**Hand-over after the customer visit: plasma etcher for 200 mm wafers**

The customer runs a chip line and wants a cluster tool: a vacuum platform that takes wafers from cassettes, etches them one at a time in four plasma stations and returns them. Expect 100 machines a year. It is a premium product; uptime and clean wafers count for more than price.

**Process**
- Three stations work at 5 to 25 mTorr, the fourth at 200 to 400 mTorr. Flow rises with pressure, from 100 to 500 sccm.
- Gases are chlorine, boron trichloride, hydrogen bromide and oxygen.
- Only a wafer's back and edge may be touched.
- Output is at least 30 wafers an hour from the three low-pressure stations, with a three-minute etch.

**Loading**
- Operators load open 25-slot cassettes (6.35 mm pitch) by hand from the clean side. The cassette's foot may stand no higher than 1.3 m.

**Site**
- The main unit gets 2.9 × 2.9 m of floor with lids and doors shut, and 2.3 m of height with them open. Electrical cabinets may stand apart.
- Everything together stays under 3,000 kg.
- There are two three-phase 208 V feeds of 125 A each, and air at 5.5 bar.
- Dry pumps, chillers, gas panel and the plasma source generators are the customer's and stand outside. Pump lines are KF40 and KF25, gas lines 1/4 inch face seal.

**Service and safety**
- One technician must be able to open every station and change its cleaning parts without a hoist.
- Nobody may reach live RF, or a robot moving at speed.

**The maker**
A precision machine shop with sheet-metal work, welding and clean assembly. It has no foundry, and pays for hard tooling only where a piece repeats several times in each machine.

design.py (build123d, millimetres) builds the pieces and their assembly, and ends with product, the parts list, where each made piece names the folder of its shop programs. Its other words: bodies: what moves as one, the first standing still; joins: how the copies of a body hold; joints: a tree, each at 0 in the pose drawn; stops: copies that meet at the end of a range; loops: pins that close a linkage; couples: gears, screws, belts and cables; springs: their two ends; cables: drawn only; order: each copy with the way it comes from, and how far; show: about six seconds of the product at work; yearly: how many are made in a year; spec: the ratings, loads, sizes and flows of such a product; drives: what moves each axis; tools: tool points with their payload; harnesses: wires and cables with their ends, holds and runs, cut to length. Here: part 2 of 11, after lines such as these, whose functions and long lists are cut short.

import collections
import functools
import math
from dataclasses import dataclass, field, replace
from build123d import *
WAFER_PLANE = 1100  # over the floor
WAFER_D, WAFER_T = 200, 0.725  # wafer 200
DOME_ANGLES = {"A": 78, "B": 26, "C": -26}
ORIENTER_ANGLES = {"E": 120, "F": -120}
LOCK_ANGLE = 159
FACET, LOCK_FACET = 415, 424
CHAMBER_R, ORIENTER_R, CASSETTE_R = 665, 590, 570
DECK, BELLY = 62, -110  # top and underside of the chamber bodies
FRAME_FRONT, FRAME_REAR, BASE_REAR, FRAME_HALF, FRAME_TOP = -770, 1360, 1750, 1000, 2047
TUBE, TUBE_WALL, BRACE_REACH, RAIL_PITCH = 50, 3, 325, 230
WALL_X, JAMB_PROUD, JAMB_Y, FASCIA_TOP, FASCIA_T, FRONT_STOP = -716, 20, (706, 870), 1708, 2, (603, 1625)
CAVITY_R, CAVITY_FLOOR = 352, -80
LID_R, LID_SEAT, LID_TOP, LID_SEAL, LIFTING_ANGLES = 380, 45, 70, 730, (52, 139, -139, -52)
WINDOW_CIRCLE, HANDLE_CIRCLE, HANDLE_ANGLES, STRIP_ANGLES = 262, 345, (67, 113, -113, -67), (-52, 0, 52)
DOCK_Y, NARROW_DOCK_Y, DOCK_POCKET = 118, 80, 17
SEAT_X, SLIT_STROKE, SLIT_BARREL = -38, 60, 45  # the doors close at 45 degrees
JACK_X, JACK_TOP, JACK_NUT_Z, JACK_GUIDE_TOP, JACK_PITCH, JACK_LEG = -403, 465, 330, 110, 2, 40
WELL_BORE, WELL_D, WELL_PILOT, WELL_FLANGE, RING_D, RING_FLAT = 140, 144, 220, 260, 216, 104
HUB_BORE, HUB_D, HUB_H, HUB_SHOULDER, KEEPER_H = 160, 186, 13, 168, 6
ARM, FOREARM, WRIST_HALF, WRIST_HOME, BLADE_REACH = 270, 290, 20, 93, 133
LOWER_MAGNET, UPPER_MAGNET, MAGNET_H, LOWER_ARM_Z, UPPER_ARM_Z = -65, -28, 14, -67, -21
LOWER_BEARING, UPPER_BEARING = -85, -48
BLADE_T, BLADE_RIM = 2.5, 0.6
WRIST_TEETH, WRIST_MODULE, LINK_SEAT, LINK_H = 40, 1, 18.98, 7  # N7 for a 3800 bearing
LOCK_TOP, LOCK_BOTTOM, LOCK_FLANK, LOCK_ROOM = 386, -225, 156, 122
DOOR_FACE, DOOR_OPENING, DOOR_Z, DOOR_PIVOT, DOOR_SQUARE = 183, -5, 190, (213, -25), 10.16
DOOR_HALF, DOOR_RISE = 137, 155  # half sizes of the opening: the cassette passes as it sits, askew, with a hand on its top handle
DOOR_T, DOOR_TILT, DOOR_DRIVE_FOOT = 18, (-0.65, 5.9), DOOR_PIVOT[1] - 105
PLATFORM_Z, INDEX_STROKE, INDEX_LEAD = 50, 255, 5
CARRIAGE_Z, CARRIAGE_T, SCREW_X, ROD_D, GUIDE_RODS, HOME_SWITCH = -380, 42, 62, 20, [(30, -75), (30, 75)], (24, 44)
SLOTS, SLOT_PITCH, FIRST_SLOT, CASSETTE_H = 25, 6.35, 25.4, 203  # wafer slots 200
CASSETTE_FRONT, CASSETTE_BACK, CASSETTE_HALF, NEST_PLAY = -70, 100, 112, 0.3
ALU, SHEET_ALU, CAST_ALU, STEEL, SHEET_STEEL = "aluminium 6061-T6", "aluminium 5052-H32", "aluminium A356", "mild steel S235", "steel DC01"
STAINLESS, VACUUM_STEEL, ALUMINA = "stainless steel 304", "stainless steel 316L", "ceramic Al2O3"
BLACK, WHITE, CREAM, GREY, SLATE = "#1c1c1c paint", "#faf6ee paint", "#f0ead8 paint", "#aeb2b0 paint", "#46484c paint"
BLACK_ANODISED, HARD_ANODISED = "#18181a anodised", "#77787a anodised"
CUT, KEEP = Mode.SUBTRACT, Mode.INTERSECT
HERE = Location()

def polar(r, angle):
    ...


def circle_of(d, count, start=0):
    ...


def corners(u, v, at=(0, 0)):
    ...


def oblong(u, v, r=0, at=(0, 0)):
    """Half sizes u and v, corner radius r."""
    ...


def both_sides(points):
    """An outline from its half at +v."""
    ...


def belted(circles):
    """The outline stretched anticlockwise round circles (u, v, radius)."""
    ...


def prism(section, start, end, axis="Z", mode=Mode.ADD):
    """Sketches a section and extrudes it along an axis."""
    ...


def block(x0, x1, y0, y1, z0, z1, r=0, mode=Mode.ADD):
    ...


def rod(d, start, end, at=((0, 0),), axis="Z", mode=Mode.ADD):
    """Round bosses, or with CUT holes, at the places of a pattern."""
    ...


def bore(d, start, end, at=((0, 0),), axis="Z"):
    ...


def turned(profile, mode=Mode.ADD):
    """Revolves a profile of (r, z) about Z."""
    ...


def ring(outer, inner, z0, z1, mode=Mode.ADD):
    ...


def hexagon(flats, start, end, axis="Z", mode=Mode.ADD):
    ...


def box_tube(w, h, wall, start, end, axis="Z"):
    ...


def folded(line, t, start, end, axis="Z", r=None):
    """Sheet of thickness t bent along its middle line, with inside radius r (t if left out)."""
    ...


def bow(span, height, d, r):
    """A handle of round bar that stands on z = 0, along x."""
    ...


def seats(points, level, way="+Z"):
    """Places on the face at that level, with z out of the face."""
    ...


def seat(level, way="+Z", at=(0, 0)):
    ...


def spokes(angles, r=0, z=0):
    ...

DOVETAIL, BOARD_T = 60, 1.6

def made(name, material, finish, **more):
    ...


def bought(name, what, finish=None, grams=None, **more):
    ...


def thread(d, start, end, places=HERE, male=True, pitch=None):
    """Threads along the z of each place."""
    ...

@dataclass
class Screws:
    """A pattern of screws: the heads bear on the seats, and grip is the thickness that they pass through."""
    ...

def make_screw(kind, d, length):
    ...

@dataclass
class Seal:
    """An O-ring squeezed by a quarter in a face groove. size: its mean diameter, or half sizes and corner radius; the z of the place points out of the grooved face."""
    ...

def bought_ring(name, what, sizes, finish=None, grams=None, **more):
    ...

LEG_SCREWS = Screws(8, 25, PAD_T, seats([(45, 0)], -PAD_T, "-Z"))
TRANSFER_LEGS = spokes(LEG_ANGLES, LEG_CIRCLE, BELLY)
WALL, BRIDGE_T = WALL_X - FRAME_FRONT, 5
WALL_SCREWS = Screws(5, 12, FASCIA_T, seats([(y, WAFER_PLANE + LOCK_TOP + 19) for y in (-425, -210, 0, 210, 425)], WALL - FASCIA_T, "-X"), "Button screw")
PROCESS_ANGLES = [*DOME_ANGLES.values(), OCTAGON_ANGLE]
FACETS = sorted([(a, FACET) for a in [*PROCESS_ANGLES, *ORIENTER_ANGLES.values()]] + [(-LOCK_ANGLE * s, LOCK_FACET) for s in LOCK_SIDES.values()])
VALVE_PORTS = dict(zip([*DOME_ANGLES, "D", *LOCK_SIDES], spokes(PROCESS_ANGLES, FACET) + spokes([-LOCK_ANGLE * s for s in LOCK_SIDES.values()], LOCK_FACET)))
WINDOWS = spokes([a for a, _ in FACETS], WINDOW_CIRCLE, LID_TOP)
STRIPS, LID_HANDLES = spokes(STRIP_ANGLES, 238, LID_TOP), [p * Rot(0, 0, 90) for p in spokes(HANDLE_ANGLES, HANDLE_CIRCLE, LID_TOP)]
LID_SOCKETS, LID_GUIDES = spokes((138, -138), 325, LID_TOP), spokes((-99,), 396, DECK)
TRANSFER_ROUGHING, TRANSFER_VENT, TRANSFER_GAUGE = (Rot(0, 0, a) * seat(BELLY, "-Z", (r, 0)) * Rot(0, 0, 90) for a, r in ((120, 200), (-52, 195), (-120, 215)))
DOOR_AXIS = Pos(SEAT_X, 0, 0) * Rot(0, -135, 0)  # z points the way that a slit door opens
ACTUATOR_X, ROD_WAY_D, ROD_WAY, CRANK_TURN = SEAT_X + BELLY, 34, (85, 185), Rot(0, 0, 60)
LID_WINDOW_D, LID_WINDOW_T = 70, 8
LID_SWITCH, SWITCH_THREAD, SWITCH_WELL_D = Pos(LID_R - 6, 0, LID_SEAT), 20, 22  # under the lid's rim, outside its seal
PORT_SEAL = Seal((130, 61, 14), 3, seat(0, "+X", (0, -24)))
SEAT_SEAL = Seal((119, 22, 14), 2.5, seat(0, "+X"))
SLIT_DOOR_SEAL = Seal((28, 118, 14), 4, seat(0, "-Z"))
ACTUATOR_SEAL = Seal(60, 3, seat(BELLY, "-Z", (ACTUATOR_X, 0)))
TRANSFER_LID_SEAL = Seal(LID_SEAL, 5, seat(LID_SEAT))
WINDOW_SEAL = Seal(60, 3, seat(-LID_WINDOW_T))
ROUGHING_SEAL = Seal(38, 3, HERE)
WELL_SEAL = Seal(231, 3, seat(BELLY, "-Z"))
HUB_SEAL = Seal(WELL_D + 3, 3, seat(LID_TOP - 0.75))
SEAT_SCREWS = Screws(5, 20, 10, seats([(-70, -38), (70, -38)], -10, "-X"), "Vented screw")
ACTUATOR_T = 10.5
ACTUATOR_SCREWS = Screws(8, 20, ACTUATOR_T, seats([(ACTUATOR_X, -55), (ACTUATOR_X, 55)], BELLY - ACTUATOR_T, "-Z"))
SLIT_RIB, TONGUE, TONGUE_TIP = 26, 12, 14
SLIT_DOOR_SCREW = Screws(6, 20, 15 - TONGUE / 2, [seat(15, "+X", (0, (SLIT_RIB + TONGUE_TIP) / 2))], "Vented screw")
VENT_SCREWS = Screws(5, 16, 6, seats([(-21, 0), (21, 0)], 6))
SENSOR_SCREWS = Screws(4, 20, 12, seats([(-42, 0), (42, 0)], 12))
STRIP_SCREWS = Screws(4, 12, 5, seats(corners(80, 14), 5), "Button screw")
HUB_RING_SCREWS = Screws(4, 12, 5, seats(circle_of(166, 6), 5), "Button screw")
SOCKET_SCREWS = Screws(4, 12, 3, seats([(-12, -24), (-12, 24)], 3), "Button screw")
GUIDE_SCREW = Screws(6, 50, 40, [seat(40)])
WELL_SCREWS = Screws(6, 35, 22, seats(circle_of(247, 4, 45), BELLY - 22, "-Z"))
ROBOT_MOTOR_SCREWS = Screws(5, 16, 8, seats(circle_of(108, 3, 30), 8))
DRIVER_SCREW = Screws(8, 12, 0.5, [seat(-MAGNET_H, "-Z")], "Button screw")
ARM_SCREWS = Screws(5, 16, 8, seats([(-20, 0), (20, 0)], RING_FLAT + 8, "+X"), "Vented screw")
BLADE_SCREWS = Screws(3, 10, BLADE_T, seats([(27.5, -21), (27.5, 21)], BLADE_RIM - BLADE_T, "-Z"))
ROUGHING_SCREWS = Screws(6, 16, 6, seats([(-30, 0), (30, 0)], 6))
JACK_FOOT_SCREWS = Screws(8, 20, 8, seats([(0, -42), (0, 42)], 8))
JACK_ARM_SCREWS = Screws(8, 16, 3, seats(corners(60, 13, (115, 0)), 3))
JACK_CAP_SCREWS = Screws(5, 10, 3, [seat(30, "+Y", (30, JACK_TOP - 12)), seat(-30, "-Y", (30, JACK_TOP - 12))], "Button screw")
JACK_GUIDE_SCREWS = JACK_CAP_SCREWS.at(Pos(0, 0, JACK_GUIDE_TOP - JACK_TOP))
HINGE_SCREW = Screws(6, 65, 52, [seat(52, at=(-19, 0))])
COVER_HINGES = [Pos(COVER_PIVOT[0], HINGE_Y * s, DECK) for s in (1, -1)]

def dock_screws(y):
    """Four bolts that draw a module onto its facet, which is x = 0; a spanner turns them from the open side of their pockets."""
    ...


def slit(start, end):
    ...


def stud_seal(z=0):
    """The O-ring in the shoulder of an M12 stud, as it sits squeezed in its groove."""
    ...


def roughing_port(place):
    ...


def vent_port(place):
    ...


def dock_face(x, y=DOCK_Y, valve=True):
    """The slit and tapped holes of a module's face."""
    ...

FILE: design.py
@made("Transfer body", ALU, "aluminium")
def make_transfer_body():
    plan = []
    for (a, p), (b, q) in zip(FACETS, FACETS[1:] + FACETS[:1]):
        gap = math.radians(b - a)
        plan.append(tuple(Vector(p, (q - p * math.cos(gap)) / math.sin(gap)).rotate(Axis.Z, a))[:2])
    with BuildPart() as part:
        prism(plan, BELLY, DECK)
        turned([(0, BELLY), (WELL_PILOT / 2, BELLY), (WELL_PILOT / 2, CAVITY_FLOOR), (CAVITY_R, CAVITY_FLOOR), (CAVITY_R, LID_SEAT), (LID_R + 1, LID_SEAT), (LID_R + 1, DECK), (0, DECK)], CUT)
        with Locations(*VALVE_PORTS.values()):
            prism(oblong(125, 56.5, 10, (0, -23.5)), -125, 0, "X", CUT)
            with Locations(DOOR_AXIS):
                bore(ROD_WAY_D, *ROD_WAY)
        with Locations(*spokes(ORIENTER_ANGLES.values(), FACET)):
            slit(-100, 0)
        for process, y in ((True, DOCK_Y), (False, NARROW_DOCK_Y)):
            ports = [Rot(0, 0, a) * Pos(p, 0) for a, p in FACETS if (a in PROCESS_ANGLES) == process]
            bolts, (room, reach) = dock_screws(y), (11, 42) if process else (8, 35)
            with Locations(*ports):
                for u, v, z in (s.position for s in bolts.seats):
                    block(u - reach, u, v - DOCK_POCKET, v + DOCK_POCKET, *((z - room, DECK) if z > 0 else (BELLY, z + room)), 5, CUT)
            bolts.at(ports).clear()
            PORT_SEAL.groove(ports)
        roughing_port(TRANSFER_ROUGHING)
        vent_port(TRANSFER_VENT)
        with Locations(TRANSFER_GAUGE):
            bore(12, BELLY - CAVITY_FLOOR, 0)
        with Locations(LID_SWITCH):
            bore(8, -SWITCH_THREAD, 0)
            bore(SWITCH_WELL_D, BELLY - LID_SEAT, -SWITCH_THREAD)  # for a box spanner
        bore(12, DECK - 26, DECK, [polar(422, angle) for angle in LIFTING_ANGLES])  # for eye bolts
        TRANSFER_LID_SEAL.groove()
        WELL_SEAL.groove()
        ACTUATOR_SEAL.groove(VALVE_PORTS.values())
        ACTUATOR_SCREWS.at(VALVE_PORTS.values()).tap()
        WELL_SCREWS.tap()
        LEG_SCREWS.at(TRANSFER_LEGS).tap()
        JACK_FOOT_SCREWS.at(Pos(JACK_X, 0, DECK)).tap()
        GUIDE_SCREW.at(LID_GUIDES).tap()
        HINGE_SCREW.at(COVER_HINGES).at(spokes(DOME_ANGLES.values(), CHAMBER_R)).tap()
    return part.part


@made("Transfer lid", ALU, "aluminium")
def make_transfer_lid():
    gland = WELL_D / 2 + 0.75 * HUB_SEAL.cord
    with BuildPart() as part:
        turned([(WELL_D / 2 + 2, LID_SEAT), (LID_R - 1, LID_SEAT), (LID_R, LID_SEAT + 1), (LID_R, LID_TOP - 1), (LID_R - 1, LID_TOP), (gland, LID_TOP), (gland, LID_TOP - 3.8),
                (WELL_D / 2 + 0.25, LID_TOP - 3.8), (WELL_D / 2 + 0.25, LID_SEAT + 4)])
        with Locations(*WINDOWS):
            bore(LID_WINDOW_D + 0.5, -LID_WINDOW_T, 0)
            bore(50, LID_SEAT - LID_TOP, 0)
        WINDOW_SEAL.groove(WINDOWS)
        SENSOR_SCREWS.at(WINDOWS).tap()
        STRIP_SCREWS.at(STRIPS).tap()
        SOCKET_SCREWS.at(LID_SOCKETS).tap()
        HUB_RING_SCREWS.at(seat(LID_TOP)).tap()
        JACK_ARM_SCREWS.at(Pos(JACK_X + 53, 0, LID_TOP)).tap()
        with Locations(*LID_HANDLES):
            bore(6, -13, 0, [(-63.5, 0), (63.5, 0)])
    return part.part


@made("Lid window", "quartz glass", "clear")
def make_lid_window():
    with BuildPart() as part:
        rod(LID_WINDOW_D, -LID_WINDOW_T, 0)
    return part.part


@made("Window ring", "acetal (POM)", "#eeeadc plastic")
def make_window_ring():
    with BuildPart() as part:
        turned([(30, 0), (50, 0), (50, 9), (49, 10), (32, 10), (30, 8)])
        bore(4.5, 0, 10, circle_of(84, 8))
    return part.part


@bought("Wafer sensor", "reflective wafer sensor 24 V 1 W on its bracket with captive screws", "black plastic", 70, threads=SENSOR_SCREWS.shanks())
def make_wafer_sensor():
    with BuildPart() as part:
        block(-62, 52, -20, 20, 10, 12, 3)
        block(-62, -59, -17, 17, 12, 36)
        prism([(-32, 12), (30, 12), (34, 36), (-32, 27)], -8, 8, "Y")
        prism([(-25, 12), (50, 12), (62, 26), (60, 36), (-25, 24)], 9, 19, "Y")
        block(-62, -59, -7, 7, 19, 29, mode=CUT)
        SENSOR_SCREWS.captive()
    return part.part


@bought("Sensor plug", "panel-mount 4-way crimp housing, snap-in", "#c8321e plastic", 6, material="PA6")
def make_sensor_plug():
    with BuildPart() as part:
        block(-95, -62, -11, 11, 16, 32, 2)
        prism(both_sides([(-62, 6.9), (-58.9, 6.9), (-58.9, 7.5), (-52, 6.4)]), 19.1, 28.9)
        block(-88, -70, -4, 4, 32, 35)
    return part.part


@made("Lid strip", ALU, "aluminium")
def make_lid_strip():
    with BuildPart() as part:
        block(-88, 88, -21, 21, 0, 5, 3)
        STRIP_SCREWS.clear()
    return part.part


@made("Hub ring", ALU, "aluminium")
def make_hub_ring():
    with BuildPart() as part:
        turned([(WELL_D / 2 + 0.25, 0), (130, 0), (130, 8), (128, 10), (118, 10), (116, 5), (WELL_D / 2 + 0.25, 5)])
        HUB_RING_SCREWS.clear()
    return part.part


def pull_handle(span, height, d, stud):
    feet = [(-span / 2, 0), (span / 2, 0)]
    bow(span, height, d, 2 * d)
    rod(d + 4, 0, 7, feet)
    rod(stud, -9, 0, feet)


@bought("Lid handle", "stainless pull handle 127 mm, front-mounting swivel studs M6", "polished stainless steel", 130, threads=thread(6, 0, -9, seats([(-63.5, 0), (63.5, 0)], 0)))
def make_lid_handle():
    with BuildPart() as part:
        pull_handle(127, 48, 10, 6)
    return part.part


@bought("Small handle", "stainless pull handle 102 mm, front-mounting swivel studs M5", "polished stainless steel", 70, threads=thread(5, 0, -9, seats([(-51, 0), (51, 0)], 0)))
def make_small_handle():
    with BuildPart() as part:
        pull_handle(102, 38, 8, 5)
    return part.part


@bought("Lid socket", "circular plastic connector pair, 26-way, on its angle bracket with captive screws", "black plastic", 110, threads=SOCKET_SCREWS.shanks())
def make_lid_socket():
    with BuildPart() as part:
        block(-20, 3, -30, 30, 0, 3)
        prism(oblong(23, 24, 4, (0, 26)), 0, 3, "X")
        with Locations(seat(0, "+X", (0, 27))):
            turned([(0, -52), (9, -52), (9, -34), (17, -22), (17, 6), (21, 6), (21, 22), (17, 22), (17, 30), (9, 40), (9, 50), (0, 50)])
        SOCKET_SCREWS.captive()
    return part.part


PILLAR_H = 44


@bought("Pillar", "hexagon pillar M4 male-female, 44 long", "stainless steel", 14, threads=thread(4, 0, -8) + thread(4, PILLAR_H, PILLAR_H - 12, male=False))
def make_pillar():
    with BuildPart() as part:
        hexagon(7, 0, PILLAR_H)
        rod(4, -8, 0)
        bore(4, PILLAR_H - 12, PILLAR_H)
    return part.part


@made("Lid guide", STAINLESS, "stainless steel")
def make_lid_guide():
    with BuildPart() as part:
        turned([(3.3, 0), (14, 0), (14, 22), (7, 30), (7, 40), (3.3, 40)])
    return part.part


@bought("Lid switch", "inductive safety switch M8, two channels, 2 mm range on any metal, 24 V 0.5 W", "nickel", 15, threads=thread(8, -1, -20))
def make_lid_switch():  # under the transfer lid 1 mm of lift stops the robot and dumps the air, and that lid's edge leaves its recess only after 17; under the octagon's it locks out the RF and the chuck
    with BuildPart() as part:
        rod(8, -42, -1)
        hexagon(13, -24, -20)
    return part.part


# The lid jack: its post rides up a fixed leg, and carries the lid on an arm. Its origin is under the screw.
@made("Jack foot", STAINLESS, "stainless steel")
def make_jack_foot():
    with BuildPart() as part:
        block(-22, 21, -54, 54, 0, 8, 4)
        JACK_FOOT_SCREWS.clear()
    return part.part


@made("Jack leg", STAINLESS, "stainless steel")
def make_jack_leg():
    with BuildPart() as part:
        box_tube(JACK_LEG, JACK_LEG, TUBE_WALL, 0, JACK_NUT_Z - LID_TOP)
    return part.part


def post_plug(z0, z1):
    """What fits inside the jack's post."""
    prism(oblong(36.85, 26.85, 4, (13, 0)), z0, z1)


@made("Jack nut", "bronze CuSn12", "bronze", threads=thread(16, 40, 70, male=False))
def make_jack_nut():  # it is also the post's upper bearing
    spigot = JACK_LEG / 2 - TUBE_WALL - 0.1
    with BuildPart() as part:
        post_plug(0, 70)
        prism(oblong(spigot, spigot, TUBE_WALL), -15, 0)
        bore(16, 40, 70)
        bore(18, -15, 40)
    return part.part


@made("Jack post", STAINLESS, "stainless steel")
def make_jack_post():
    with BuildPart() as part:
        with Locations((13, 0)):
            box_tube(80, 60, TUBE_WALL, LID_TOP + 1, JACK_TOP)
        JACK_CAP_SCREWS.clear()
        JACK_GUIDE_SCREWS.clear()
    return part.part


@made("Jack arm", STAINLESS, "stainless steel")
def make_jack_arm():
    with BuildPart() as part:
        folded([(-28.5, 62), (-28.5, 1.5), (28.5, 1.5), (28.5, 62)], 3, 0, 205, "X", 4)
        JACK_ARM_SCREWS.clear()
    return part.part


@made("Jack gusset", STAINLESS, "stainless steel")
def make_jack_gusset():
    with BuildPart() as part:
        folded([(0, 60.5), (19, 60.5), (33.5, 46), (33.5, 8)], 3, -27, 27, "Y", 4)
    return part.part


@made("Jack guide", "acetal (POM)", "white plastic")
def make_jack_guide():
    with BuildPart() as part:
        post_plug(LID_TOP + 2, JACK_GUIDE_TOP)
        prism(oblong(JACK_LEG / 2 + 0.15, JACK_LEG / 2 + 0.15, 6), LID_TOP, JACK_GUIDE_TOP, mode=CUT)
        JACK_GUIDE_SCREWS.tap()
    return part.part


@made("Jack cap", ALU, "aluminium")
def make_jack_cap():
    with BuildPart() as part:
        post_plug(JACK_TOP - 24, JACK_TOP)
        bore(16, JACK_TOP - 24, JACK_TOP)
        JACK_CAP_SCREWS.tap()
    return part.part


@bought("Jack bush", "flanged sintered bronze bush 12x16x27", "bronze", 25, material="sintered bronze")
def make_jack_bush():
    with BuildPart() as part:
        turned([(6, -27), (12, -27), (12, -24), (8, -24), (8, 0), (6, 0)])
    return part.part


@made("Jack screw", "stainless steel 303", "stainless steel", threads=thread(16, -335, -38))
def make_jack_screw():
    with BuildPart() as part:
        turned([(0, -335), (6.5, -335), (8, -333.5), (8, -38), (6.5, -38), (6.5, -33), (11, -33), (11, -27), (5.97, -27), (5.97, 25), (5, 26), (0, 26)])
        block(4.5, 8, -8, 8, 4, 26, mode=CUT)
    return part.part


CRANK_SCREW = seat(4.5 + 8, "+X", (0, 11))


@bought("Jack crank", "crank handle 110 mm, steel hub with 12 mm bore", "black plastic", 160, threads=thread(4, 3, -6.5, CRANK_SCREW, male=False))
def make_jack_crank():
    with BuildPart() as part:
        rod(32, 0.2, 34)
        prism(belted([(0, 0, 15), (110, 0, 11)]), 20, 34)
        with Locations((110, 0)):
            turned([(0, 34), (8, 34), (12, 85), (11, 104, 6), (0, 104)])
        bore(12, 0, 26)
        with Locations(CRANK_SCREW):
            bore(4, -10, 5)
    return part.part


# Slit valves
@made("Slit seat", ALU, "aluminium")
def make_slit_seat():
    with BuildPart() as part:
        prism([(0, 30), (SEAT_X - 28, 30), (SEAT_X - 28, 28), (-10, SEAT_X + 10), (-10, -46), (0, -46)], -123, 123, "Y")
        prism(oblong(123, 38, 10, (0, -8)), -70, 0, "X", KEEP)
        slit(-70, 0)
        SEAT_SEAL.groove()
        SEAT_SCREWS.clear()
    return part.part


@made("Slit door", ALU, "aluminium")
def make_slit_door():  # it slips over the rod's tongue, and a cross screw draws the slot's wall onto the tongue's flat; the key comes from the open lid
    with BuildPart() as part:
        prism(oblong(33, 123, 18), 0, 12)
        prism(oblong(15, 100, 15), 12, SLIT_RIB)  # the rib carries the rod's push to the ends of the seal
        block(-TONGUE / 2 - 0.1, TONGUE / 2, -12.5, 12.5, TONGUE_TIP - 1, SLIT_RIB, 3.2, CUT)
        SLIT_DOOR_SCREW.clear()
        SLIT_DOOR_SEAL.dovetail()
    return part.part


SLIT_CYLINDER = "bellows-sealed air cylinder 80 x 60 on a 45 degree flange with its FKM O-ring and captive screws, with a non-rotating rod, two reed switches and an end lock that holds it out without air"


@bought("Slit cylinder", SLIT_CYLINDER, "aluminium", 2330, threads=ACTUATOR_SCREWS.shanks())
def make_slit_cylinder():
    with BuildPart() as part:
        with Locations(DOOR_AXIS):
            prism(oblong(SLIT_BARREL, SLIT_BARREL, 16), 115, 285)
        block(-300, 0, -60, 60, BELLY - 6, 0, mode=CUT)
        prism(oblong(68, 66, 20, (ACTUATOR_X - 10, 0)), BELLY - ACTUATOR_T, BELLY)
        with Locations(DOOR_AXIS):
            bore(20.1, 110, 205 + SLIT_STROKE)
        ACTUATOR_SCREWS.captive()
        ACTUATOR_SEAL.supplied()
    return part.part


@bought("Slit cylinder rod", SLIT_CYLINDER, "stainless steel", 480, threads=SLIT_DOOR_SCREW.threads())
def make_slit_cylinder_rod():  # the flats of its tongue set the door level
    with BuildPart() as part:
        turned([(0, TONGUE_TIP), (9, TONGUE_TIP), (10, TONGUE_TIP + 1), (10, 205), (0, 205)])
        with Locations(*spokes((0, 180))):
            block(TONGUE / 2, 11, -11, 11, TONGUE_TIP, SLIT_RIB, mode=CUT)
        SLIT_DOOR_SCREW.tap()
    return part.part


@bought("Isolation valve", "two-stage pneumatic in-line vacuum valve DN25, spring shut, FKM O-ring and captive screws, KF25 outlet with a screen for wafer shards", "aluminium", 650, threads=ROUGHING_SCREWS.shanks())
def make_isolation_valve():
    with BuildPart() as part:
        prism(oblong(38, 24, 10), 0, 6)
        prism(oblong(22, 22, 5), 6, 90)
        turned([(0, 90), (14, 90), (14, 105.4), (20, 107), (20, 110), (0, 110)])  # KF25 flange
        rod(44, 22, 70, [(0, 60)], "Y")
        bore(24, 0, 110)
        bore(26.2, 107.5, 110)
        with GridLocations(6, 0, 3, 1):
            block(-0.4, 0.4, -13, 13, 106, 107.5)
        ROUGHING_SCREWS.captive()
        ROUGHING_SEAL.supplied()
    return part.part


@bought("Vent valve", "pneumatic diaphragm valve with diffuser, spring shut, on a flange with FKM O-ring and captive screws, face seal 1/4 male inlet", "stainless steel", 290, material=VACUUM_STEEL, threads=VENT_SCREWS.shanks())
def make_vent_valve():  # it goes straight on, without turning
    with BuildPart() as part:
        prism(oblong(27, 11, 11), 0, 6)
        turned([(0, 6), (10, 6), (10, 12), (7.14, 12), (7.14, 58), (6.1, 58), (6.1, 63), (0, 63)])
        prism(oblong(14, 14, 2), 12, 44)
        rod(30, 14, 46, [(0, 28)], "Y")
        bore(4.6, 0, 63)
        stud_seal()
        VENT_SCREWS.captive()
    return part.part


# Frog-leg robot, driven by magnets through the wall of its well
WEB_TOP, DRIVE_GAP, KEYWAY_W, KEYWAY_TO = 2, 16, 4, 7.8


def arm_angle(reach):
    """The angle between the blade and each drive arm when the wafer's centre is at that radius."""
    d = math.hypot(reach - BLADE_REACH, WRIST_HALF)
    return math.degrees(math.acos((ARM**2 + d**2 - FOREARM**2) / (2 * ARM * d)) + math.asin(WRIST_HALF / d))


def hub_spigot(z):
    """Upward from its shoulder: the seat of a hub bearing's inner ring, a relief, and the thread of its lock ring."""
    r, top = HUB_BORE / 2, z + HUB_H
    return [(HUB_SHOULDER / 2, z), (r + 0.01, z), (r + 0.01, top - 1), (r - 2, top - 1), (r - 2, top + 1), (r - 1, top + 1), (r - 1, top + KEEPER_H - 0.7), (r - 1.7, top + KEEPER_H)]


def spigot_thread(z):
    return thread(HUB_BORE - 2, z + HUB_H + KEEPER_H, z + HUB_H + 1)


@made("Robot well", ALU, BLACK_ANODISED, threads=spigot_thread(LOWER_BEARING))
def make_robot_well():
    inner, outer, pilot = WELL_BORE / 2, WELL_D / 2, WELL_PILOT / 2 - 0.05
    with BuildPart() as part:
        turned([(inner + 1, BELLY - 12), (WELL_FLANGE / 2, BELLY - 12), (WELL_FLANGE / 2, BELLY), (pilot, BELLY), (pilot, BELLY + 3), (pilot - 1, BELLY + 4), (HUB_SHOULDER / 2, BELLY + 4),
                *hub_spigot(LOWER_BEARING), (outer, LOWER_BEARING + HUB_H + KEEPER_H), (outer, LID_TOP + 2), (outer - 1, LID_TOP + 5), (inner, LID_TOP + 5),
                (inner, WEB_TOP), (25, WEB_TOP), (25, WEB_TOP - 12), (inner, WEB_TOP - 12), (inner, BELLY - 11)])
        WELL_SCREWS.clear()
        ROBOT_MOTOR_SCREWS.at(seat(WEB_TOP)).tap(4)
    return part.part


@made("Inner lock ring", STAINLESS, "stainless steel", threads=thread(HUB_BORE - 2, KEEPER_H, 0, male=False))
def make_inner_lock_ring():
    with BuildPart() as part:
        ring(HUB_SHOULDER + 2, HUB_BORE - 2, 0, KEEPER_H)
        bore(3, 0, KEEPER_H, circle_of(HUB_SHOULDER - 4, 4, 45))  # for a pin spanner
    return part.part


@made("Outer lock ring", STAINLESS, "stainless steel", threads=thread(HUB_D + 2, 0, -4.5))
def make_outer_lock_ring():
    r = HUB_D / 2 + 1
    with BuildPart() as part:
        turned([(88, 0), (r - 0.7, 0), (r, -0.7), (r, -4.5), (r - 1, -4.5), (r - 1, -6.5), (RING_D / 2, -6.5), (RING_D / 2, -10), (88, -10)])
        with Locations(*spokes(range(45, 360, 90), RING_D / 2)):  # for a 3 mm hook spanner, which reaches the rim between the two rings
            block(-6, 6, -5, 5, -10, 0, 3.2, CUT)
    return part.part


@made("Robot motor mount", ALU, "aluminium")
def make_robot_motor_mount():
    face = LOWER_MAGNET - DRIVE_GAP
    with BuildPart() as part:
        turned([(63, BELLY - 22), (WELL_FLANGE / 2, BELLY - 22), (WELL_FLANGE / 2, BELLY - 12), (69.95, BELLY - 12), (69.95, face + 11), (69, face + 12), (25, face + 12), (25, face), (63, face)])
        WELL_SCREWS.clear()
        ROBOT_MOTOR_SCREWS.at(seat(face, "-Z")).tap(4)
    return part.part


ROBOT_MOTOR = "five-phase stepper gear motor, 60 mm frame, 0.8 N m holding, with captive screws, encoder and 50:1 strain wave reducer, 24 V 60 W"


@bought("Robot motor", ROBOT_MOTOR, BLACK, 2900, threads=ROBOT_MOTOR_SCREWS.shanks())
def make_robot_motor():
    with BuildPart() as part:
        turned([(0, -4), (24.95, -4), (24.95, 0), (61, 0), (61, 8), (44, 8), (44, 55), (0, 55)])
        prism(oblong(30, 30, 5), 55, 206)
        block(-42, -30, -20, 20, 125, 198, 3)
        rod(28, 30, 55, [(0, 180)], "Y")
        bore(18.1, -4, 30)
        bore(40.1, 17.95, 30)
        ROBOT_MOTOR_SCREWS.captive()
        rod(5, 206, 207.5, corners(23, 23))
        rod(5, 30, 31.5, corners(16, 16, (0, 180)), "Y")
    return part.part


@bought("Robot motor shaft", ROBOT_MOTOR, "steel", 70, threads=DRIVER_SCREW.at(seat(-DRIVE_GAP)).threads())
def make_robot_motor_shaft():  # with its parallel key, DIN 6885 4 x 4
    end = 0.5 - DRIVE_GAP - MAGNET_H
    with BuildPart() as part:
        turned([(0, end), (5.99, end), (5.99, -6), (9, -6), (9, 18), (20, 18), (20, 30), (0, 30)])
        block(4.5, 7.5, -KEYWAY_W / 2, KEYWAY_W / 2, end + 1, -7)
        DRIVER_SCREW.at(seat(-DRIVE_GAP)).tap()
    return part.part


@made("Magnet driver", "stainless steel 430", "stainless steel")
def make_magnet_driver():
    with BuildPart() as part:
        turned([(6, -MAGNET_H), (61.5, -MAGNET_H), (62.45, 1 - MAGNET_H), (62.45, 0), (65, 0), (65, 2), (16, 2), (16, 10), (6, 10)])
        block(0, KEYWAY_TO, -KEYWAY_W / 2, KEYWAY_W / 2, -MAGNET_H, 10, mode=CUT)
    return part.part


# Each magnet runs 0.7 clear of the well's wall. A pair slips at 42 N m by itself, and at about 50 with the ferritic driver behind the inner one.
DRIVING_MAGNET_D, DRIVEN_MAGNET_BORE = WELL_BORE - 1.4, WELL_D + 1.4
bought_ring("Driving magnet", "24-pole NdFeB N42SH ring magnet 138.6x125x14, nickel-plated", (DRIVING_MAGNET_D, 125, MAGNET_H), "nickel", 295)
bought_ring("Driven magnet", "24-pole NdFeB N42SH ring magnet 158x145.4x14, nickel-plated", (158, DRIVEN_MAGNET_BORE, MAGNET_H), "nickel", 315)


def robot_ring(bearing_z, magnet_z, arm_z, crown):
    """A ring that rides on a hub bearing and holds a driven magnet, with a flat for its arm."""
    r, foot, top = HUB_D / 2, bearing_z - KEEPER_H, magnet_z + MAGNET_H
    turned([(RING_D / 2, foot), *crown, (73.5, crown[-1][1]), (73.5, top), (79.05, top), (79.05, magnet_z), (89, magnet_z), (89, bearing_z + HUB_H),
            (r - 0.01, bearing_z + HUB_H), (r - 0.01, bearing_z + 1), (r + 1.5, bearing_z + 1), (r + 1.5, bearing_z - 1), (r + 1, bearing_z - 1), (r + 1, foot)])
    block(RING_FLAT, RING_D, -40, 40, foot, 0, mode=CUT)
    ARM_SCREWS.at(seat(arm_z)).tap()


def ring_thread(z):
    return thread(HUB_D + 2, z - KEEPER_H, z - 1, male=False)


@made("Lower ring", ALU, "aluminium", threads=ring_thread(LOWER_BEARING) + spigot_thread(UPPER_BEARING))
def make_lower_ring():
    top = UPPER_BEARING - 11
    with BuildPart() as part:
        robot_ring(LOWER_BEARING, LOWER_MAGNET, LOWER_ARM_Z, [(RING_D / 2, top), (HUB_SHOULDER / 2, top), *hub_spigot(UPPER_BEARING)])
    return part.part


@made("Upper ring", ALU, "aluminium", threads=ring_thread(UPPER_BEARING))
def make_upper_ring():
    with BuildPart() as part:
        robot_ring(UPPER_BEARING, UPPER_MAGNET, UPPER_ARM_Z, [(RING_D / 2, UPPER_MAGNET + MAGNET_H + 2)])
    return part.part


def drive_arm(z):
    root, low = RING_FLAT + 8, z - 7
    prism(both_sides([(RING_FLAT, 27), (root, 27), (root, 11, 4.5), (ARM + 11, 11, 11)]), low, z + 7)
    rod(22, z + 7, -11, [(ARM, 0)])
    rod(14, -11, -10, [(ARM, 0)])
    bore(8, -26, -10, [(ARM, 0)])
    bore(9, low, -26, [(ARM, 0)])
    ARM_SCREWS.at(seat(z)).clear()


@made("Lower arm", ALU, "aluminium")
def make_lower_arm():
    with BuildPart() as part:
        drive_arm(LOWER_ARM_Z)
    return part.part

@made("Upper arm", ALU, "aluminium")
def make_upper_arm():
    with BuildPart() as part:
        drive_arm(UPPER_ARM_Z)
    return part.part


@made("Forearm", ALU, HARD_ANODISED)
def make_forearm():  # the toothed ends of the two mesh, and keep the blade radial
    pitch_r, step, pressure = WRIST_TEETH * WRIST_MODULE / 2, 360 / WRIST_TEETH, math.radians(20)
    involute = lambda a: math.degrees(math.tan(a) - a)
    radii = [pitch_r + k * WRIST_MODULE for k in (-1.2, -0.5, 0.25, 1)]
    flank = [(r, step / 4 - 0.1 + involute(pressure) - involute(math.acos(pitch_r * math.cos(pressure) / r))) for r in radii]
    teeth = [polar(r, (k + 0.25) * step + s * half) for k in range(8, 32) for s in (-1, 1) for r, half in flank[::-s]]
    with BuildPart() as part:
        prism([(30, 8, 10), *teeth, (30, -8, 10), (FOREARM, -8), (FOREARM, 8)], -10, 0)
        rod(34, -10, 0, [(FOREARM, 0)])
        fillet([edge for edge in part.edges().filter_by(Axis.Z) if FOREARM / 2 < edge.center().X < FOREARM], 8)
        bore(17, -10, 0, [(0, 0), (FOREARM, 0)])
        bore(LINK_SEAT, -LINK_H, 0)
        bore(LINK_SEAT, -10, LINK_H - 10, [(FOREARM, 0)])
    return part.part


@made("Pivot pin", "stainless steel 303", "stainless steel")
def make_pivot_pin():
    with BuildPart() as part:
        turned([(0, -18), (3.5, -18), (4.015, -17), (4.015, -LINK_H), (5.005, -LINK_H), (5.005, 0), (7, 0), (7, 2), (0, 2)])
    return part.part


@made("Wrist", ALU, "aluminium")
def make_wrist():
    pivots = [(0, -WRIST_HALF), (0, WRIST_HALF)]
    with BuildPart() as part:
        block(-14, 32, -34, 34, 1, 10, 6)
        block(23, 32, -26, 26, BLADE_RIM, 1)
        rod(14, 0, 1, pivots)
        bore(8, 0, 10, pivots)
        BLADE_SCREWS.tap()
    return part.part


@made("Blade", ALUMINA, "#f0ead8 ceramic")
def make_blade():  # end effector for wafer slots 200
    tip, under = BLADE_REACH + WAFER_D / 2 + 2.5, BLADE_RIM - BLADE_T
    with BuildPart() as part:
        prism(both_sides([(23, 28, 3), (tip, 28, 6)]), under, BLADE_RIM)
        prism([(tip - 3, under), (tip, under), (tip, under + 1.5)], -28, 28, "Y", CUT)  # the slit door passes under this bevel
        bore(WAFER_D + 1, 0, BLADE_RIM, [(BLADE_REACH, 0)])  # wafer pocket 200
        bore(WAFER_D - 8, -0.3, 0, [(BLADE_REACH, 0)])  # only the wafer's rim is touched
        bore(30, -BLADE_T, 0, [(WINDOW_CIRCLE - WRIST_HOME, 0)])  # the lid's sensors look through here
        BLADE_SCREWS.clear()
    return part.part


@bought("Wafer", "silicon wafer 200 mm", "#b48c8c chrome", 53, material="crystal silicon", prop=True)
def make_wafer():
    with BuildPart() as part:
        rod(WAFER_D, 0, WAFER_T)
        prism([(WAFER_D / 2 - 1, 0), (WAFER_D / 2 + 1, -2), (WAFER_D / 2 + 1, 2)], 0, WAFER_T, mode=CUT)
    return part.part


# ---------------------------------------------------------------- load locks
LOCK_FACE, LOCK_FLOOR_Z = LOCK_FACET - CASSETTE_R, LOCK_BOTTOM - 25
BRACKET_Z, BRACKET_H, THRUST_Z, COUPLING_Z = CARRIAGE_Z - CARRIAGE_T - INDEX_STROKE, 74, -18, -44
HATCHES, HATCH_D, HATCH_T = {side: Pos(-8, 28 * side, LOCK_TOP) for side in (1, -1)}, 130, 12
HATCH_CLAMPS = spokes((45, 135, 225, 315), 76)
LOCK_BOARD_HOLES = corners(47, 78)
LOCK_ROUGHING, LOCK_VENT = seat(LOCK_FLOOR_Z, "-Z", (-85, 0)) * Rot(0, 0, 90), seat(LOCK_FLOOR_Z, "-Z", (-70, -80)) * Rot(0, 0, 90)

LOCK_FLOOR_SEAL = Seal((LOCK_ROOM + 6, LOCK_ROOM + 6, 51), 3, seat(LOCK_BOTTOM))
LOCK_DOOR_SEAL = Seal((DOOR_HALF + 8, DOOR_RISE + 9, 30), 4, seat(DOOR_FACE, "-X", (0, DOOR_Z)))
HATCH_SEAL = Seal(108, 3, HERE)
INDEX_SEAL = Seal(48, 3, seat(LOCK_FLOOR_Z, "-Z"))
GAUGE_SEAL = Seal(28, 3, seat(0))

LOCK_FLOOR_SCREWS = Screws(8, 40, LOCK_BOTTOM - LOCK_FLOOR_Z, seats(corners(LOCK_ROOM, LOCK_ROOM), LOCK_FLOOR_Z, "-Z"))
INDEX_FLANGE_SCREWS = Screws(5, 20, 10, seats(circle_of(76, 3, 60), -10, "-Z"))
SHAFT_SCREWS = Screws(6, 50, CARRIAGE_T, seats([(0, -21), (0, 21)], -CARRIAGE_T, "-Z"))
PLATFORM_SCREWS = Screws(4, 16, 5, seats([(0, -7), (0, 7)], -5), "Vented screw")
NUT_SCREWS = Screws(5, 20, 10, seats([(0, -19), (0, 19)], 10))
ROD_SCREWS = Screws(8, 35, 20, seats(GUIDE_RODS, -20, "-Z"))
STEPPER_SCREWS = Screws(5, 16, 6, seats(corners(23.57, 23.57)[::2], -6, "-Z"))  # NEMA 23
DOOR_DRIVE_SCREWS = Screws(6, 20, 8, seats([(-62, DOOR_PIVOT[1] + 16), (62, DOOR_PIVOT[1] + 16)], DOOR_FACE + 8, "+X"))
DOOR_RIB = 80
DOOR_TRUNNIONS = [seat(s * DOOR_RIB, way, (DOOR_PIVOT[0], DOOR_Z)) for s, way in ((-1, "-Y"), (1, "+Y"))]
MAP_X, MAP_Z, MAP_MIRROR, MIRROR_SPOT = -92, 30, -150, 24  # the mapping beam crosses the wafers' front edges, 8 inside them and 7 ahead of the platform
DOOR_ARMS = [Pos(0, -90), Pos(0, 90)]
HATCH_CLAMP_SCREWS = Screws(6, 30, 20, seats([(0, -13), (0, 13)], 20))
HOOD_SCREWS = Screws(4, 8, 2, seats([(0, -54), (0, 54)], HATCH_T + 2), "Button screw")
GAUGE_PORT_SCREWS = Screws(5, 16, 8, seats(circle_of(48, 6), 8))  # KF25 port
BOARD_COVER_SCREWS = Screws(4, 8, 1.5, seats(LOCK_BOARD_HOLES, BOARD_T + PILLAR_H + 1.5), "Button screw")
BRIDGE_X = -692
BRIDGE_SCREWS = Screws(8, 20, BRIDGE_T, seats([(0, s * y) for y in (82, 225) for s in (-1, 1)], BRIDGE_T))


def lock_place(side):
    return Rot(0, 0, -LOCK_ANGLE * side) * Pos(CASSETTE_R, 0)


def door_turn(side):
    """The doors lie in line with the fascia."""
    return Rot(0, 0, (LOCK_ANGLE - 180) * side)


def flank(side, x, z):
    """A place on a lock's outer flank, with its y up."""
    return Pos(x, LOCK_FLANK * side, z) * Rot(0, 0, 90 + 90 * side) * Rot(90, 0, 0)


def mirror_seat(side):
    """Across the lock from its mapping sensor, in the wall between the two locks."""
    return seat(MAP_MIRROR * side, "-Y" if side > 0 else "+Y", (MAP_X, MAP_Z))


GAUGE_AT, LOCK_BOARD_AT = (-18, 342), (-4, 137)


@made("Near lock body", ALU, "aluminium")
def make_near_lock_body():
    front = [tuple((door_turn(1) * Pos(DOOR_FACE, y)).position)[:2] for y in (-152, 166)]
    with BuildPart() as part:
        prism([(LOCK_FACE + 3, LOCK_FLANK), (LOCK_FACE, LOCK_FLANK - 3), (LOCK_FACE, -136), *front, (70, LOCK_FLANK)], LOCK_BOTTOM, LOCK_TOP)
        chamfer(part.edges().group_by(Axis.Z)[-1], 1.5)
        prism(oblong(LOCK_ROOM, LOCK_ROOM, 45), LOCK_BOTTOM, LOCK_TOP - 30, mode=CUT)
        with Locations(door_turn(1)):
            prism(oblong(DOOR_HALF, DOOR_RISE, 22, (0, DOOR_Z)), DOOR_OPENING, DOOR_FACE, "X", CUT)
        bore(10, LOCK_TOP - 22, LOCK_TOP, [(LOCK_FACE + 16, -120), (52, LOCK_FLANK - 16)])  # for eye bolts
        bore(6, LOCK_TOP - 14, LOCK_TOP, [(-50, -140)])
        DOOR_DRIVE_SCREWS.at(door_turn(1)).tap()
        dock_face(LOCK_FACE, NARROW_DOCK_Y)
        LOCK_FLOOR_SCREWS.tap()
        with Locations(HATCHES[1]):
            bore(96, -30, 0)
        HATCH_SEAL.groove(HATCHES[1])
        HATCH_CLAMP_SCREWS.at(HATCH_CLAMPS).at(HATCHES[1]).tap()
        with Locations(flank(1, *GAUGE_AT)):
            bore(20, LOCK_ROOM - LOCK_FLANK, 0)
            bore(5, -10, 0, [(52, -18)])
        stud_port(flank(1, MAP_X, MAP_Z), 42)
        stud_port(mirror_seat(1), 36)
        with Locations(mirror_seat(1)):
            bore(MIRROR_SPOT, 0, 15)
        GAUGE_SEAL.groove(flank(1, *GAUGE_AT))
        GAUGE_PORT_SCREWS.at(flank(1, *GAUGE_AT)).tap()
        with Locations(flank(1, *LOCK_BOARD_AT)):
            prism(oblong(57, 70, 8), -4, 0, mode=CUT)  # room for the board's pins
            bore(4, -10, 0, LOCK_BOARD_HOLES)
        BRIDGE_SCREWS.at(lock_place(1).inverse() * Pos(BRIDGE_X, 0, LOCK_TOP)).tap()
    return part.part


@made("Far lock body", ALU, "aluminium")
def make_far_lock_body():
    near = make_near_lock_body()
    with BuildPart() as part:
        mirror(near, Plane.XZ)
    return part.part


@made("Lock bridge", SHEET_ALU, "aluminium")
def make_lock_bridge():  # an angle that ties both locks to the wall
    back = WALL_X - BRIDGE_X + BRIDGE_T / 2
    with BuildPart() as part:
        folded([(back, 30), (back, BRIDGE_T / 2), (24, BRIDGE_T / 2)], BRIDGE_T, -440, 440, "Y", 1.5 * BRIDGE_T)
        BRIDGE_SCREWS.clear()
        WALL_SCREWS.at(Pos(FRAME_FRONT - BRIDGE_X, 0, -WAFER_PLANE - LOCK_TOP)).tap(1)
    return part.part


@made("Lock floor", ALU, "aluminium", threads=thread(12, 0, 17, seats(GUIDE_RODS, LOCK_FLOOR_Z), male=False))
def make_lock_floor():
    with BuildPart() as part:
        prism(oblong(136, 136, 14), LOCK_FLOOR_Z, LOCK_BOTTOM)
        bore(36, LOCK_FLOOR_Z, LOCK_BOTTOM)
        roughing_port(LOCK_ROUGHING)
        vent_port(LOCK_VENT)
        LOCK_FLOOR_SEAL.groove()
        INDEX_SEAL.groove()
        LOCK_FLOOR_SCREWS.clear()
        INDEX_FLANGE_SCREWS.at(seat(LOCK_FLOOR_Z)).tap()
        bore(12, LOCK_FLOOR_Z, LOCK_FLOOR_Z + 20, GUIDE_RODS)
    return part.part


@made("Index flange", VACUUM_STEEL, "stainless steel")
def make_index_flange():
    with BuildPart() as part:
        turned([(14, 4), (17, 4), (17.95, 3), (17.95, 0), (45, 0), (45, -10), (29.5, -10), (29.5, -16), (14, -16)])
        INDEX_FLANGE_SCREWS.clear()
    return part.part


INDEX_BELLOWS, BELLOWS_D, BELLOWS_BORE = LOCK_FLOOR_Z - 16 - CARRIAGE_Z - 18, 59, 39


@made("Index bellows", VACUUM_STEEL, "stainless steel")
def make_index_bellows():  # the envelope of its edge-welded diaphragms; one end is welded to the shaft, the other to the flange
    with BuildPart() as part:
        ring(BELLOWS_D, BELLOWS_BORE, 0, INDEX_BELLOWS)
    return part.part


@made("Index shaft", VACUUM_STEEL, "stainless steel")
def make_index_shaft():  # its shoulder stops on the flange
    top = PLATFORM_Z - 10 - CARRIAGE_Z
    with BuildPart() as part:
        turned([(0, 0), (29.5, 0), (29.5, 18), (17, 18, 1), (17, 18 + INDEX_BELLOWS), (12.47, 18 + INDEX_BELLOWS), (12.47, top - 0.5), (12, top), (0, top)])
        SHAFT_SCREWS.tap()
        PLATFORM_SCREWS.at(seat(top + 10)).tap()
    return part.part


@made("Cassette platform", ALU, "aluminium")
def make_cassette_platform():  # four bevelled lips lead the cassette in and locate it both ways
    front, back, half = -85, 108, 119
    with BuildPart() as part:
        block(front, back, -half, half, -14, 0, 25)
        bore(25, -14, -10)
        block(CASSETTE_FRONT - 8, CASSETTE_FRONT - NEST_PLAY, -70, 70, 0, 5, 3)
        block(CASSETTE_BACK + NEST_PLAY, back, -60, 60, 0, 5, 3)
        block(-50, 40, CASSETTE_HALF + NEST_PLAY, half, 0, 5, 3)
        block(-50, 40, -half, -CASSETTE_HALF - NEST_PLAY, 0, 5, 3)
        chamfer(part.edges().group_by(Axis.Z)[-1], 2)
        PLATFORM_SCREWS.clear(sunk=5)
    return part.part


@bought("Cassette", "open cassette for 25 wafers of 200 mm, with a handle on its end wall", "black plastic", 600, material="PEEK ESD", prop=True)
def make_cassette():  # wafer slots 200
    with BuildPart() as part:
        prism(both_sides([(CASSETTE_FRONT, CASSETTE_HALF), (45, CASSETTE_HALF), (CASSETTE_BACK, 70)]), 0, CASSETTE_H)
        prism(both_sides([(-70, 93), (20, 93), (75, 52), (100, 52)]), 8, CASSETTE_H - 8, mode=CUT)
        with Locations(*[(0, 0, FIRST_SLOT + k * SLOT_PITCH) for k in range(SLOTS)]):
            prism(both_sides([(-70, 101), (40, 101), (94, 50)]), -2, 2, mode=CUT)
        with Locations(seat(CASSETTE_H) * Rot(0, 0, 90)):
            bow(100, 28, 8, 10)
    return part.part


@made("Index carriage", ALU, "aluminium")
def make_index_carriage():
    with BuildPart() as part:
        prism(belted([(0, 0, 35), (*GUIDE_RODS[0], 24), (SCREW_X, 0, 30), (*GUIDE_RODS[1], 24)]), -CARRIAGE_T, 0)
        bore(32, -CARRIAGE_T, 0, GUIDE_RODS)
        bore(28, -CARRIAGE_T, 0, [(SCREW_X, 0)])
        SHAFT_SCREWS.clear()
        NUT_SCREWS.at(Pos(SCREW_X, 0)).tap()
    return part.part


bought_ring("Linear bush", "linear ball bush 20x32x42 with wipers, greased for life", (32.02, ROD_D + 0.04, CARRIAGE_T), "steel", 90)
ROD_LENGTH, ROD_STUD, ROD_TAP = LOCK_FLOOR_Z - BRACKET_Z, 14, 20


@made("Guide rod", "hardened shaft steel", "steel", threads=thread(12, ROD_LENGTH + ROD_STUD, ROD_LENGTH + 3))
def make_guide_rod():
    r, tip = ROD_D / 2, ROD_LENGTH + ROD_STUD
    with BuildPart() as part:
        turned([(0, 0), (r - 0.5, 0), (r, 1.5), (r, ROD_LENGTH), (4.7, ROD_LENGTH), (4.7, ROD_LENGTH + 3), (6, ROD_LENGTH + 3), (6, tip - 1.2), (4.8, tip), (0, tip)])
        bore(8, 0, ROD_TAP)
        bore(5, -r, r, [(0, ROD_LENGTH - 20)], "Y")  # for a tommy bar
    return part.part


BALL_SCREW = f"ball screw 16 x {INDEX_LEAD} with flanged nut and its screws"


@bought("Ball screw", BALL_SCREW, "steel", 560, threads=thread(10, -25, -17, pitch=1))
def make_ball_screw():
    with BuildPart() as part:
        turned([(0, -42), (4, -42), (4, -25), (5, -25), (5, THRUST_Z + 8), (7, THRUST_Z + 8), (7, 3), (8, 3), (8, INDEX_STROKE + 65), (0, INDEX_STROKE + 65)])
        block(3.5, 5, -5, 5, -42, -28, mode=CUT)
    return part.part


@bought("Thrust nut", "all-metal self-locking bearing lock nut M10x1", "blackened steel", 6, material="steel C45", threads=thread(10, 0, 5, male=False, pitch=1))
def make_thrust_nut():
    with BuildPart() as part:
        hexagon(16, 0, 5)
        bore(10, 0, 5)
    return part.part


@made("Bearing keeper", "stainless steel 303", "stainless steel", threads=thread(30, -6, 0))
def make_bearing_keeper():  # it takes the pull of the vacuum on the bellows
    with BuildPart() as part:
        turned([(8.5, 0), (14, 0), (15, -1), (15, -5), (14, -6), (12.8, -6), (12.8, THRUST_Z + 8), (10.5, THRUST_Z + 8), (10.5, -7), (8.5, -7)])
        bore(2.5, -3, 0, circle_of(22.5, 2))
    return part.part


@bought("Home switch", "inductive proximity switch M8, 24 V 0.3 W", "nickel", 15, threads=thread(8, -1, -36, pitch=1))
def make_home_switch():
    with BuildPart() as part:
        rod(8, -42, -1)
        hexagon(13, -24, -20)
    return part.part


@bought("Ball nut", BALL_SCREW, "steel", 190, threads=NUT_SCREWS.shanks())
def make_ball_nut():
    with BuildPart() as part:
        turned([(8.05, -32), (13.98, -32), (13.98, 0), (24, 0), (24, 10), (8.05, 10)])
        NUT_SCREWS.captive()
    return part.part


@made("Index bracket", ALU, "aluminium", threads=thread(30, 0, -7.5, Pos(SCREW_X, 0), male=False))
def make_index_bracket():
    with BuildPart() as part:
        prism(belted([(*GUIDE_RODS[0], 18), (SCREW_X, 0, 44), (*GUIDE_RODS[1], 18)]), -20, 0)
        with Locations((SCREW_X, 0)):
            prism(oblong(30, 30, 4), -BRACKET_H, -20)
            bore(30, THRUST_Z + 8, 0)
            bore(26, THRUST_Z, 0)
            bore(22, -BRACKET_H, 0)
            bore(38.2, -BRACKET_H, THRUST_Z - 4)
        prism(oblong(7, 16, 6, (0, COUPLING_Z)), SCREW_X, SCREW_X + 50, "X", CUT)  # a key reaches the coupling here
        bore(8, -20, 0, [HOME_SWITCH])
        ROD_SCREWS.clear()
        STEPPER_SCREWS.at(Pos(SCREW_X, 0, -BRACKET_H)).tap()
    return part.part


@bought("Set screw", "ISO4026 M4x8")
def make_set_screw():
    with BuildPart() as part:
        turned([(0, -8), (1.55, -8), (2, -7.5), (2, 0), (0, 0)])
        hexagon(2, -2.3, 0, mode=CUT)
    return part.part


@bought("Coupling", "beam coupling 25 x 32, bores 8, with slit clamp hubs and their screws", "aluminium", 38)
def make_coupling():
    with BuildPart() as part:
        ring(25, 8, COUPLING_Z - 16, COUPLING_Z + 16)
        for z in (COUPLING_Z - 12, COUPLING_Z + 12):
            block(-0.5, 0.5, 0, 13, z - 4, z + 4, mode=CUT)
            bore(6, 4, 13, [(8, z)], "X")
            add(seat(4, "+X", (8, z)) * make_screw("Screw", 3, 10))
    return part.part


def stepper(length, shaft):
    """A NEMA 23 case under its face at z = 0."""
    prism(oblong(28.5, 28.5, 4), -length, 0)
    with Locations(*corners(26, 26)):
        prism(oblong(8, 8, 4), -length, -6, mode=CUT)
    rod(38.1, 0, 1.6)
    bore(shaft + 0.1, -30, 1.6)
    STEPPER_SCREWS.captive()


INDEX_MOTOR = "stepper motor NEMA 23, 1.2 N m, with power-off brake and captive screws, 24 V 50 W"


@bought("Index motor", INDEX_MOTOR, BLACK, 1350, threads=STEPPER_SCREWS.shanks())
def make_index_motor():
    with BuildPart() as part:
        stepper(115, 8)
    return part.part


@bought("Index motor shaft", INDEX_MOTOR, "steel", 22)
def make_index_motor_shaft():
    with BuildPart() as part:
        rod(8, -30, 27)
        block(3.5, 5, -5, 5, 10, 27, mode=CUT)
    return part.part


# The door rocks on two trunnions at its middle, so it lands square and the drive's 190 N press its seal 0.15 all round; the air then pushes it home with 9 kN.
@made("Lock door", ALU, "aluminium")
def make_lock_door():
    with BuildPart() as part:
        prism(oblong(DOOR_HALF + 18, DOOR_RISE + 20, 30, (0, DOOR_Z)), DOOR_FACE, DOOR_FACE + DOOR_T, "X")
        prism(oblong(DOOR_RIB, 14, 3, (0, DOOR_Z)), DOOR_FACE + DOOR_T, DOOR_PIVOT[0] + 8, "X")
        LOCK_DOOR_SEAL.dovetail()
        with Locations(*DOOR_TRUNNIONS):
            bore(6, -16, 0)
    return part.part


@bought("Door trunnion", "stainless shoulder screw 8 x 20, M6, ISO 7379", "stainless steel", 15, material=STAINLESS, threads=thread(6, 0, -11))
def make_door_trunnion():
    with BuildPart() as part:
        turned([(0, -11), (2.4, -11), (3, -10.4), (3, 0), (3.99, 0), (3.99, 20), (6.5, 20), (6.5, 25.5), (0, 25.5)])
        hexagon(4, 22, 25.5, mode=CUT)
    return part.part


@made("Door arm", ALU, "aluminium")
def make_door_arm():  # it stands 2 off the door's back, and so limits its rocking
    x, z = DOOR_PIVOT
    with BuildPart() as part:
        prism([(x - 10, z - 14, 8), (x + 10, z - 14, 8), (x + 10, DOOR_Z + 20, 8), (x - 10, DOOR_Z + 20)], -9.9, 9.9, "Y")
        prism(oblong(DOOR_SQUARE / 2, DOOR_SQUARE / 2, at=DOOR_PIVOT), -10, 10, "Y", CUT)
        bore(8.1, -10, 10, [(x, DOOR_Z)], "Y")
    return part.part


DOOR_DRIVE = "pneumatic rack and pinion actuator 90 degrees, two 48 mm pistons, 40 N m, double square shaft, with two reed switches and captive screws"


@bought("Door drive", DOOR_DRIVE, "aluminium", 2100, threads=DOOR_DRIVE_SCREWS.shanks())
def make_door_drive():
    x, z = DOOR_PIVOT
    with BuildPart() as part:
        prism([(DOOR_FACE, DOOR_DRIVE_FOOT), (x + 24, DOOR_DRIVE_FOOT, 4), (x + 24, z + 25, 10), (DOOR_FACE, z + 25)], -52, 52, "Y")
        block(DOOR_FACE, DOOR_FACE + 8, -72, 72, z - 25, z + 25)
        bore(16.1, -52, 52, [DOOR_PIVOT], "Y")
        DOOR_DRIVE_SCREWS.captive()
    return part.part


@bought("Door drive shaft", DOOR_DRIVE, "steel", 280)
def make_door_drive_shaft():
    with BuildPart() as part:
        rod(16, -80, 80, [DOOR_PIVOT], "Y")
        prism(oblong(5, 5, at=DOOR_PIVOT), -100, 100, "Y")
    return part.part


@made("Lock hatch", "PC", "clear")
def make_lock_hatch():
    with BuildPart() as part:
        rod(HATCH_D, 0, HATCH_T)
        HOOD_SCREWS.tap()
    return part.part


@made("Hatch clamp", ALU, "aluminium")
def make_hatch_clamp():
    with BuildPart() as part:
        prism([(-10, 0), (10, 0), (10, 20), (-16, 20), (-16, HATCH_T), (-10, HATCH_T)], -22, 22, "Y")
        HATCH_CLAMP_SCREWS.clear()
    return part.part


@bought("Cassette sensor", "optical distance sensor in its hood, with captive screws, 24 V 3 W", "#2a2729 paint", 320, threads=HOOD_SCREWS.shanks())
def make_cassette_sensor():  # it looks down on the cassette's end wall, and tells whether one is there and seated
    with BuildPart() as part:
        block(-12, 12, -60, 60, HATCH_T, HATCH_T + 2, 3)
        prism([(-40, HATCH_T), (18, HATCH_T), (18, 124, 2), (12, 129, 2), (-1, 122, 2), (-40, 32, 2)], -42, 42, "Y")
        rod(8, -44, 44, [(-8, 28)], "Y")  # the screws on which the sensor is aimed
        HOOD_SCREWS.captive()
    return part.part


def beam_head(length):
    turned([(0, -12), (6, -12), (6, 0), (10.5, 0), (10.5, length - 8), (0, length - 8)])
    hexagon(17, length - 8, length)
    stud_seal()
    bore(7, -12, 0)


@bought("Mapping sensor", "coaxial retro-reflective laser sensor, 0.5 mm beam, class 1, behind a window in its M12 stud sealed by an FKM O-ring, 24 V 1 W", "stainless steel", 45, threads=thread(12, 0, -12))
def make_mapping_sensor():  # the indexer takes each wafer's edge through its beam: 0.7 of shadow is one wafer, more is a double or crossed one
    with BuildPart() as part:
        beam_head(20)
    return part.part
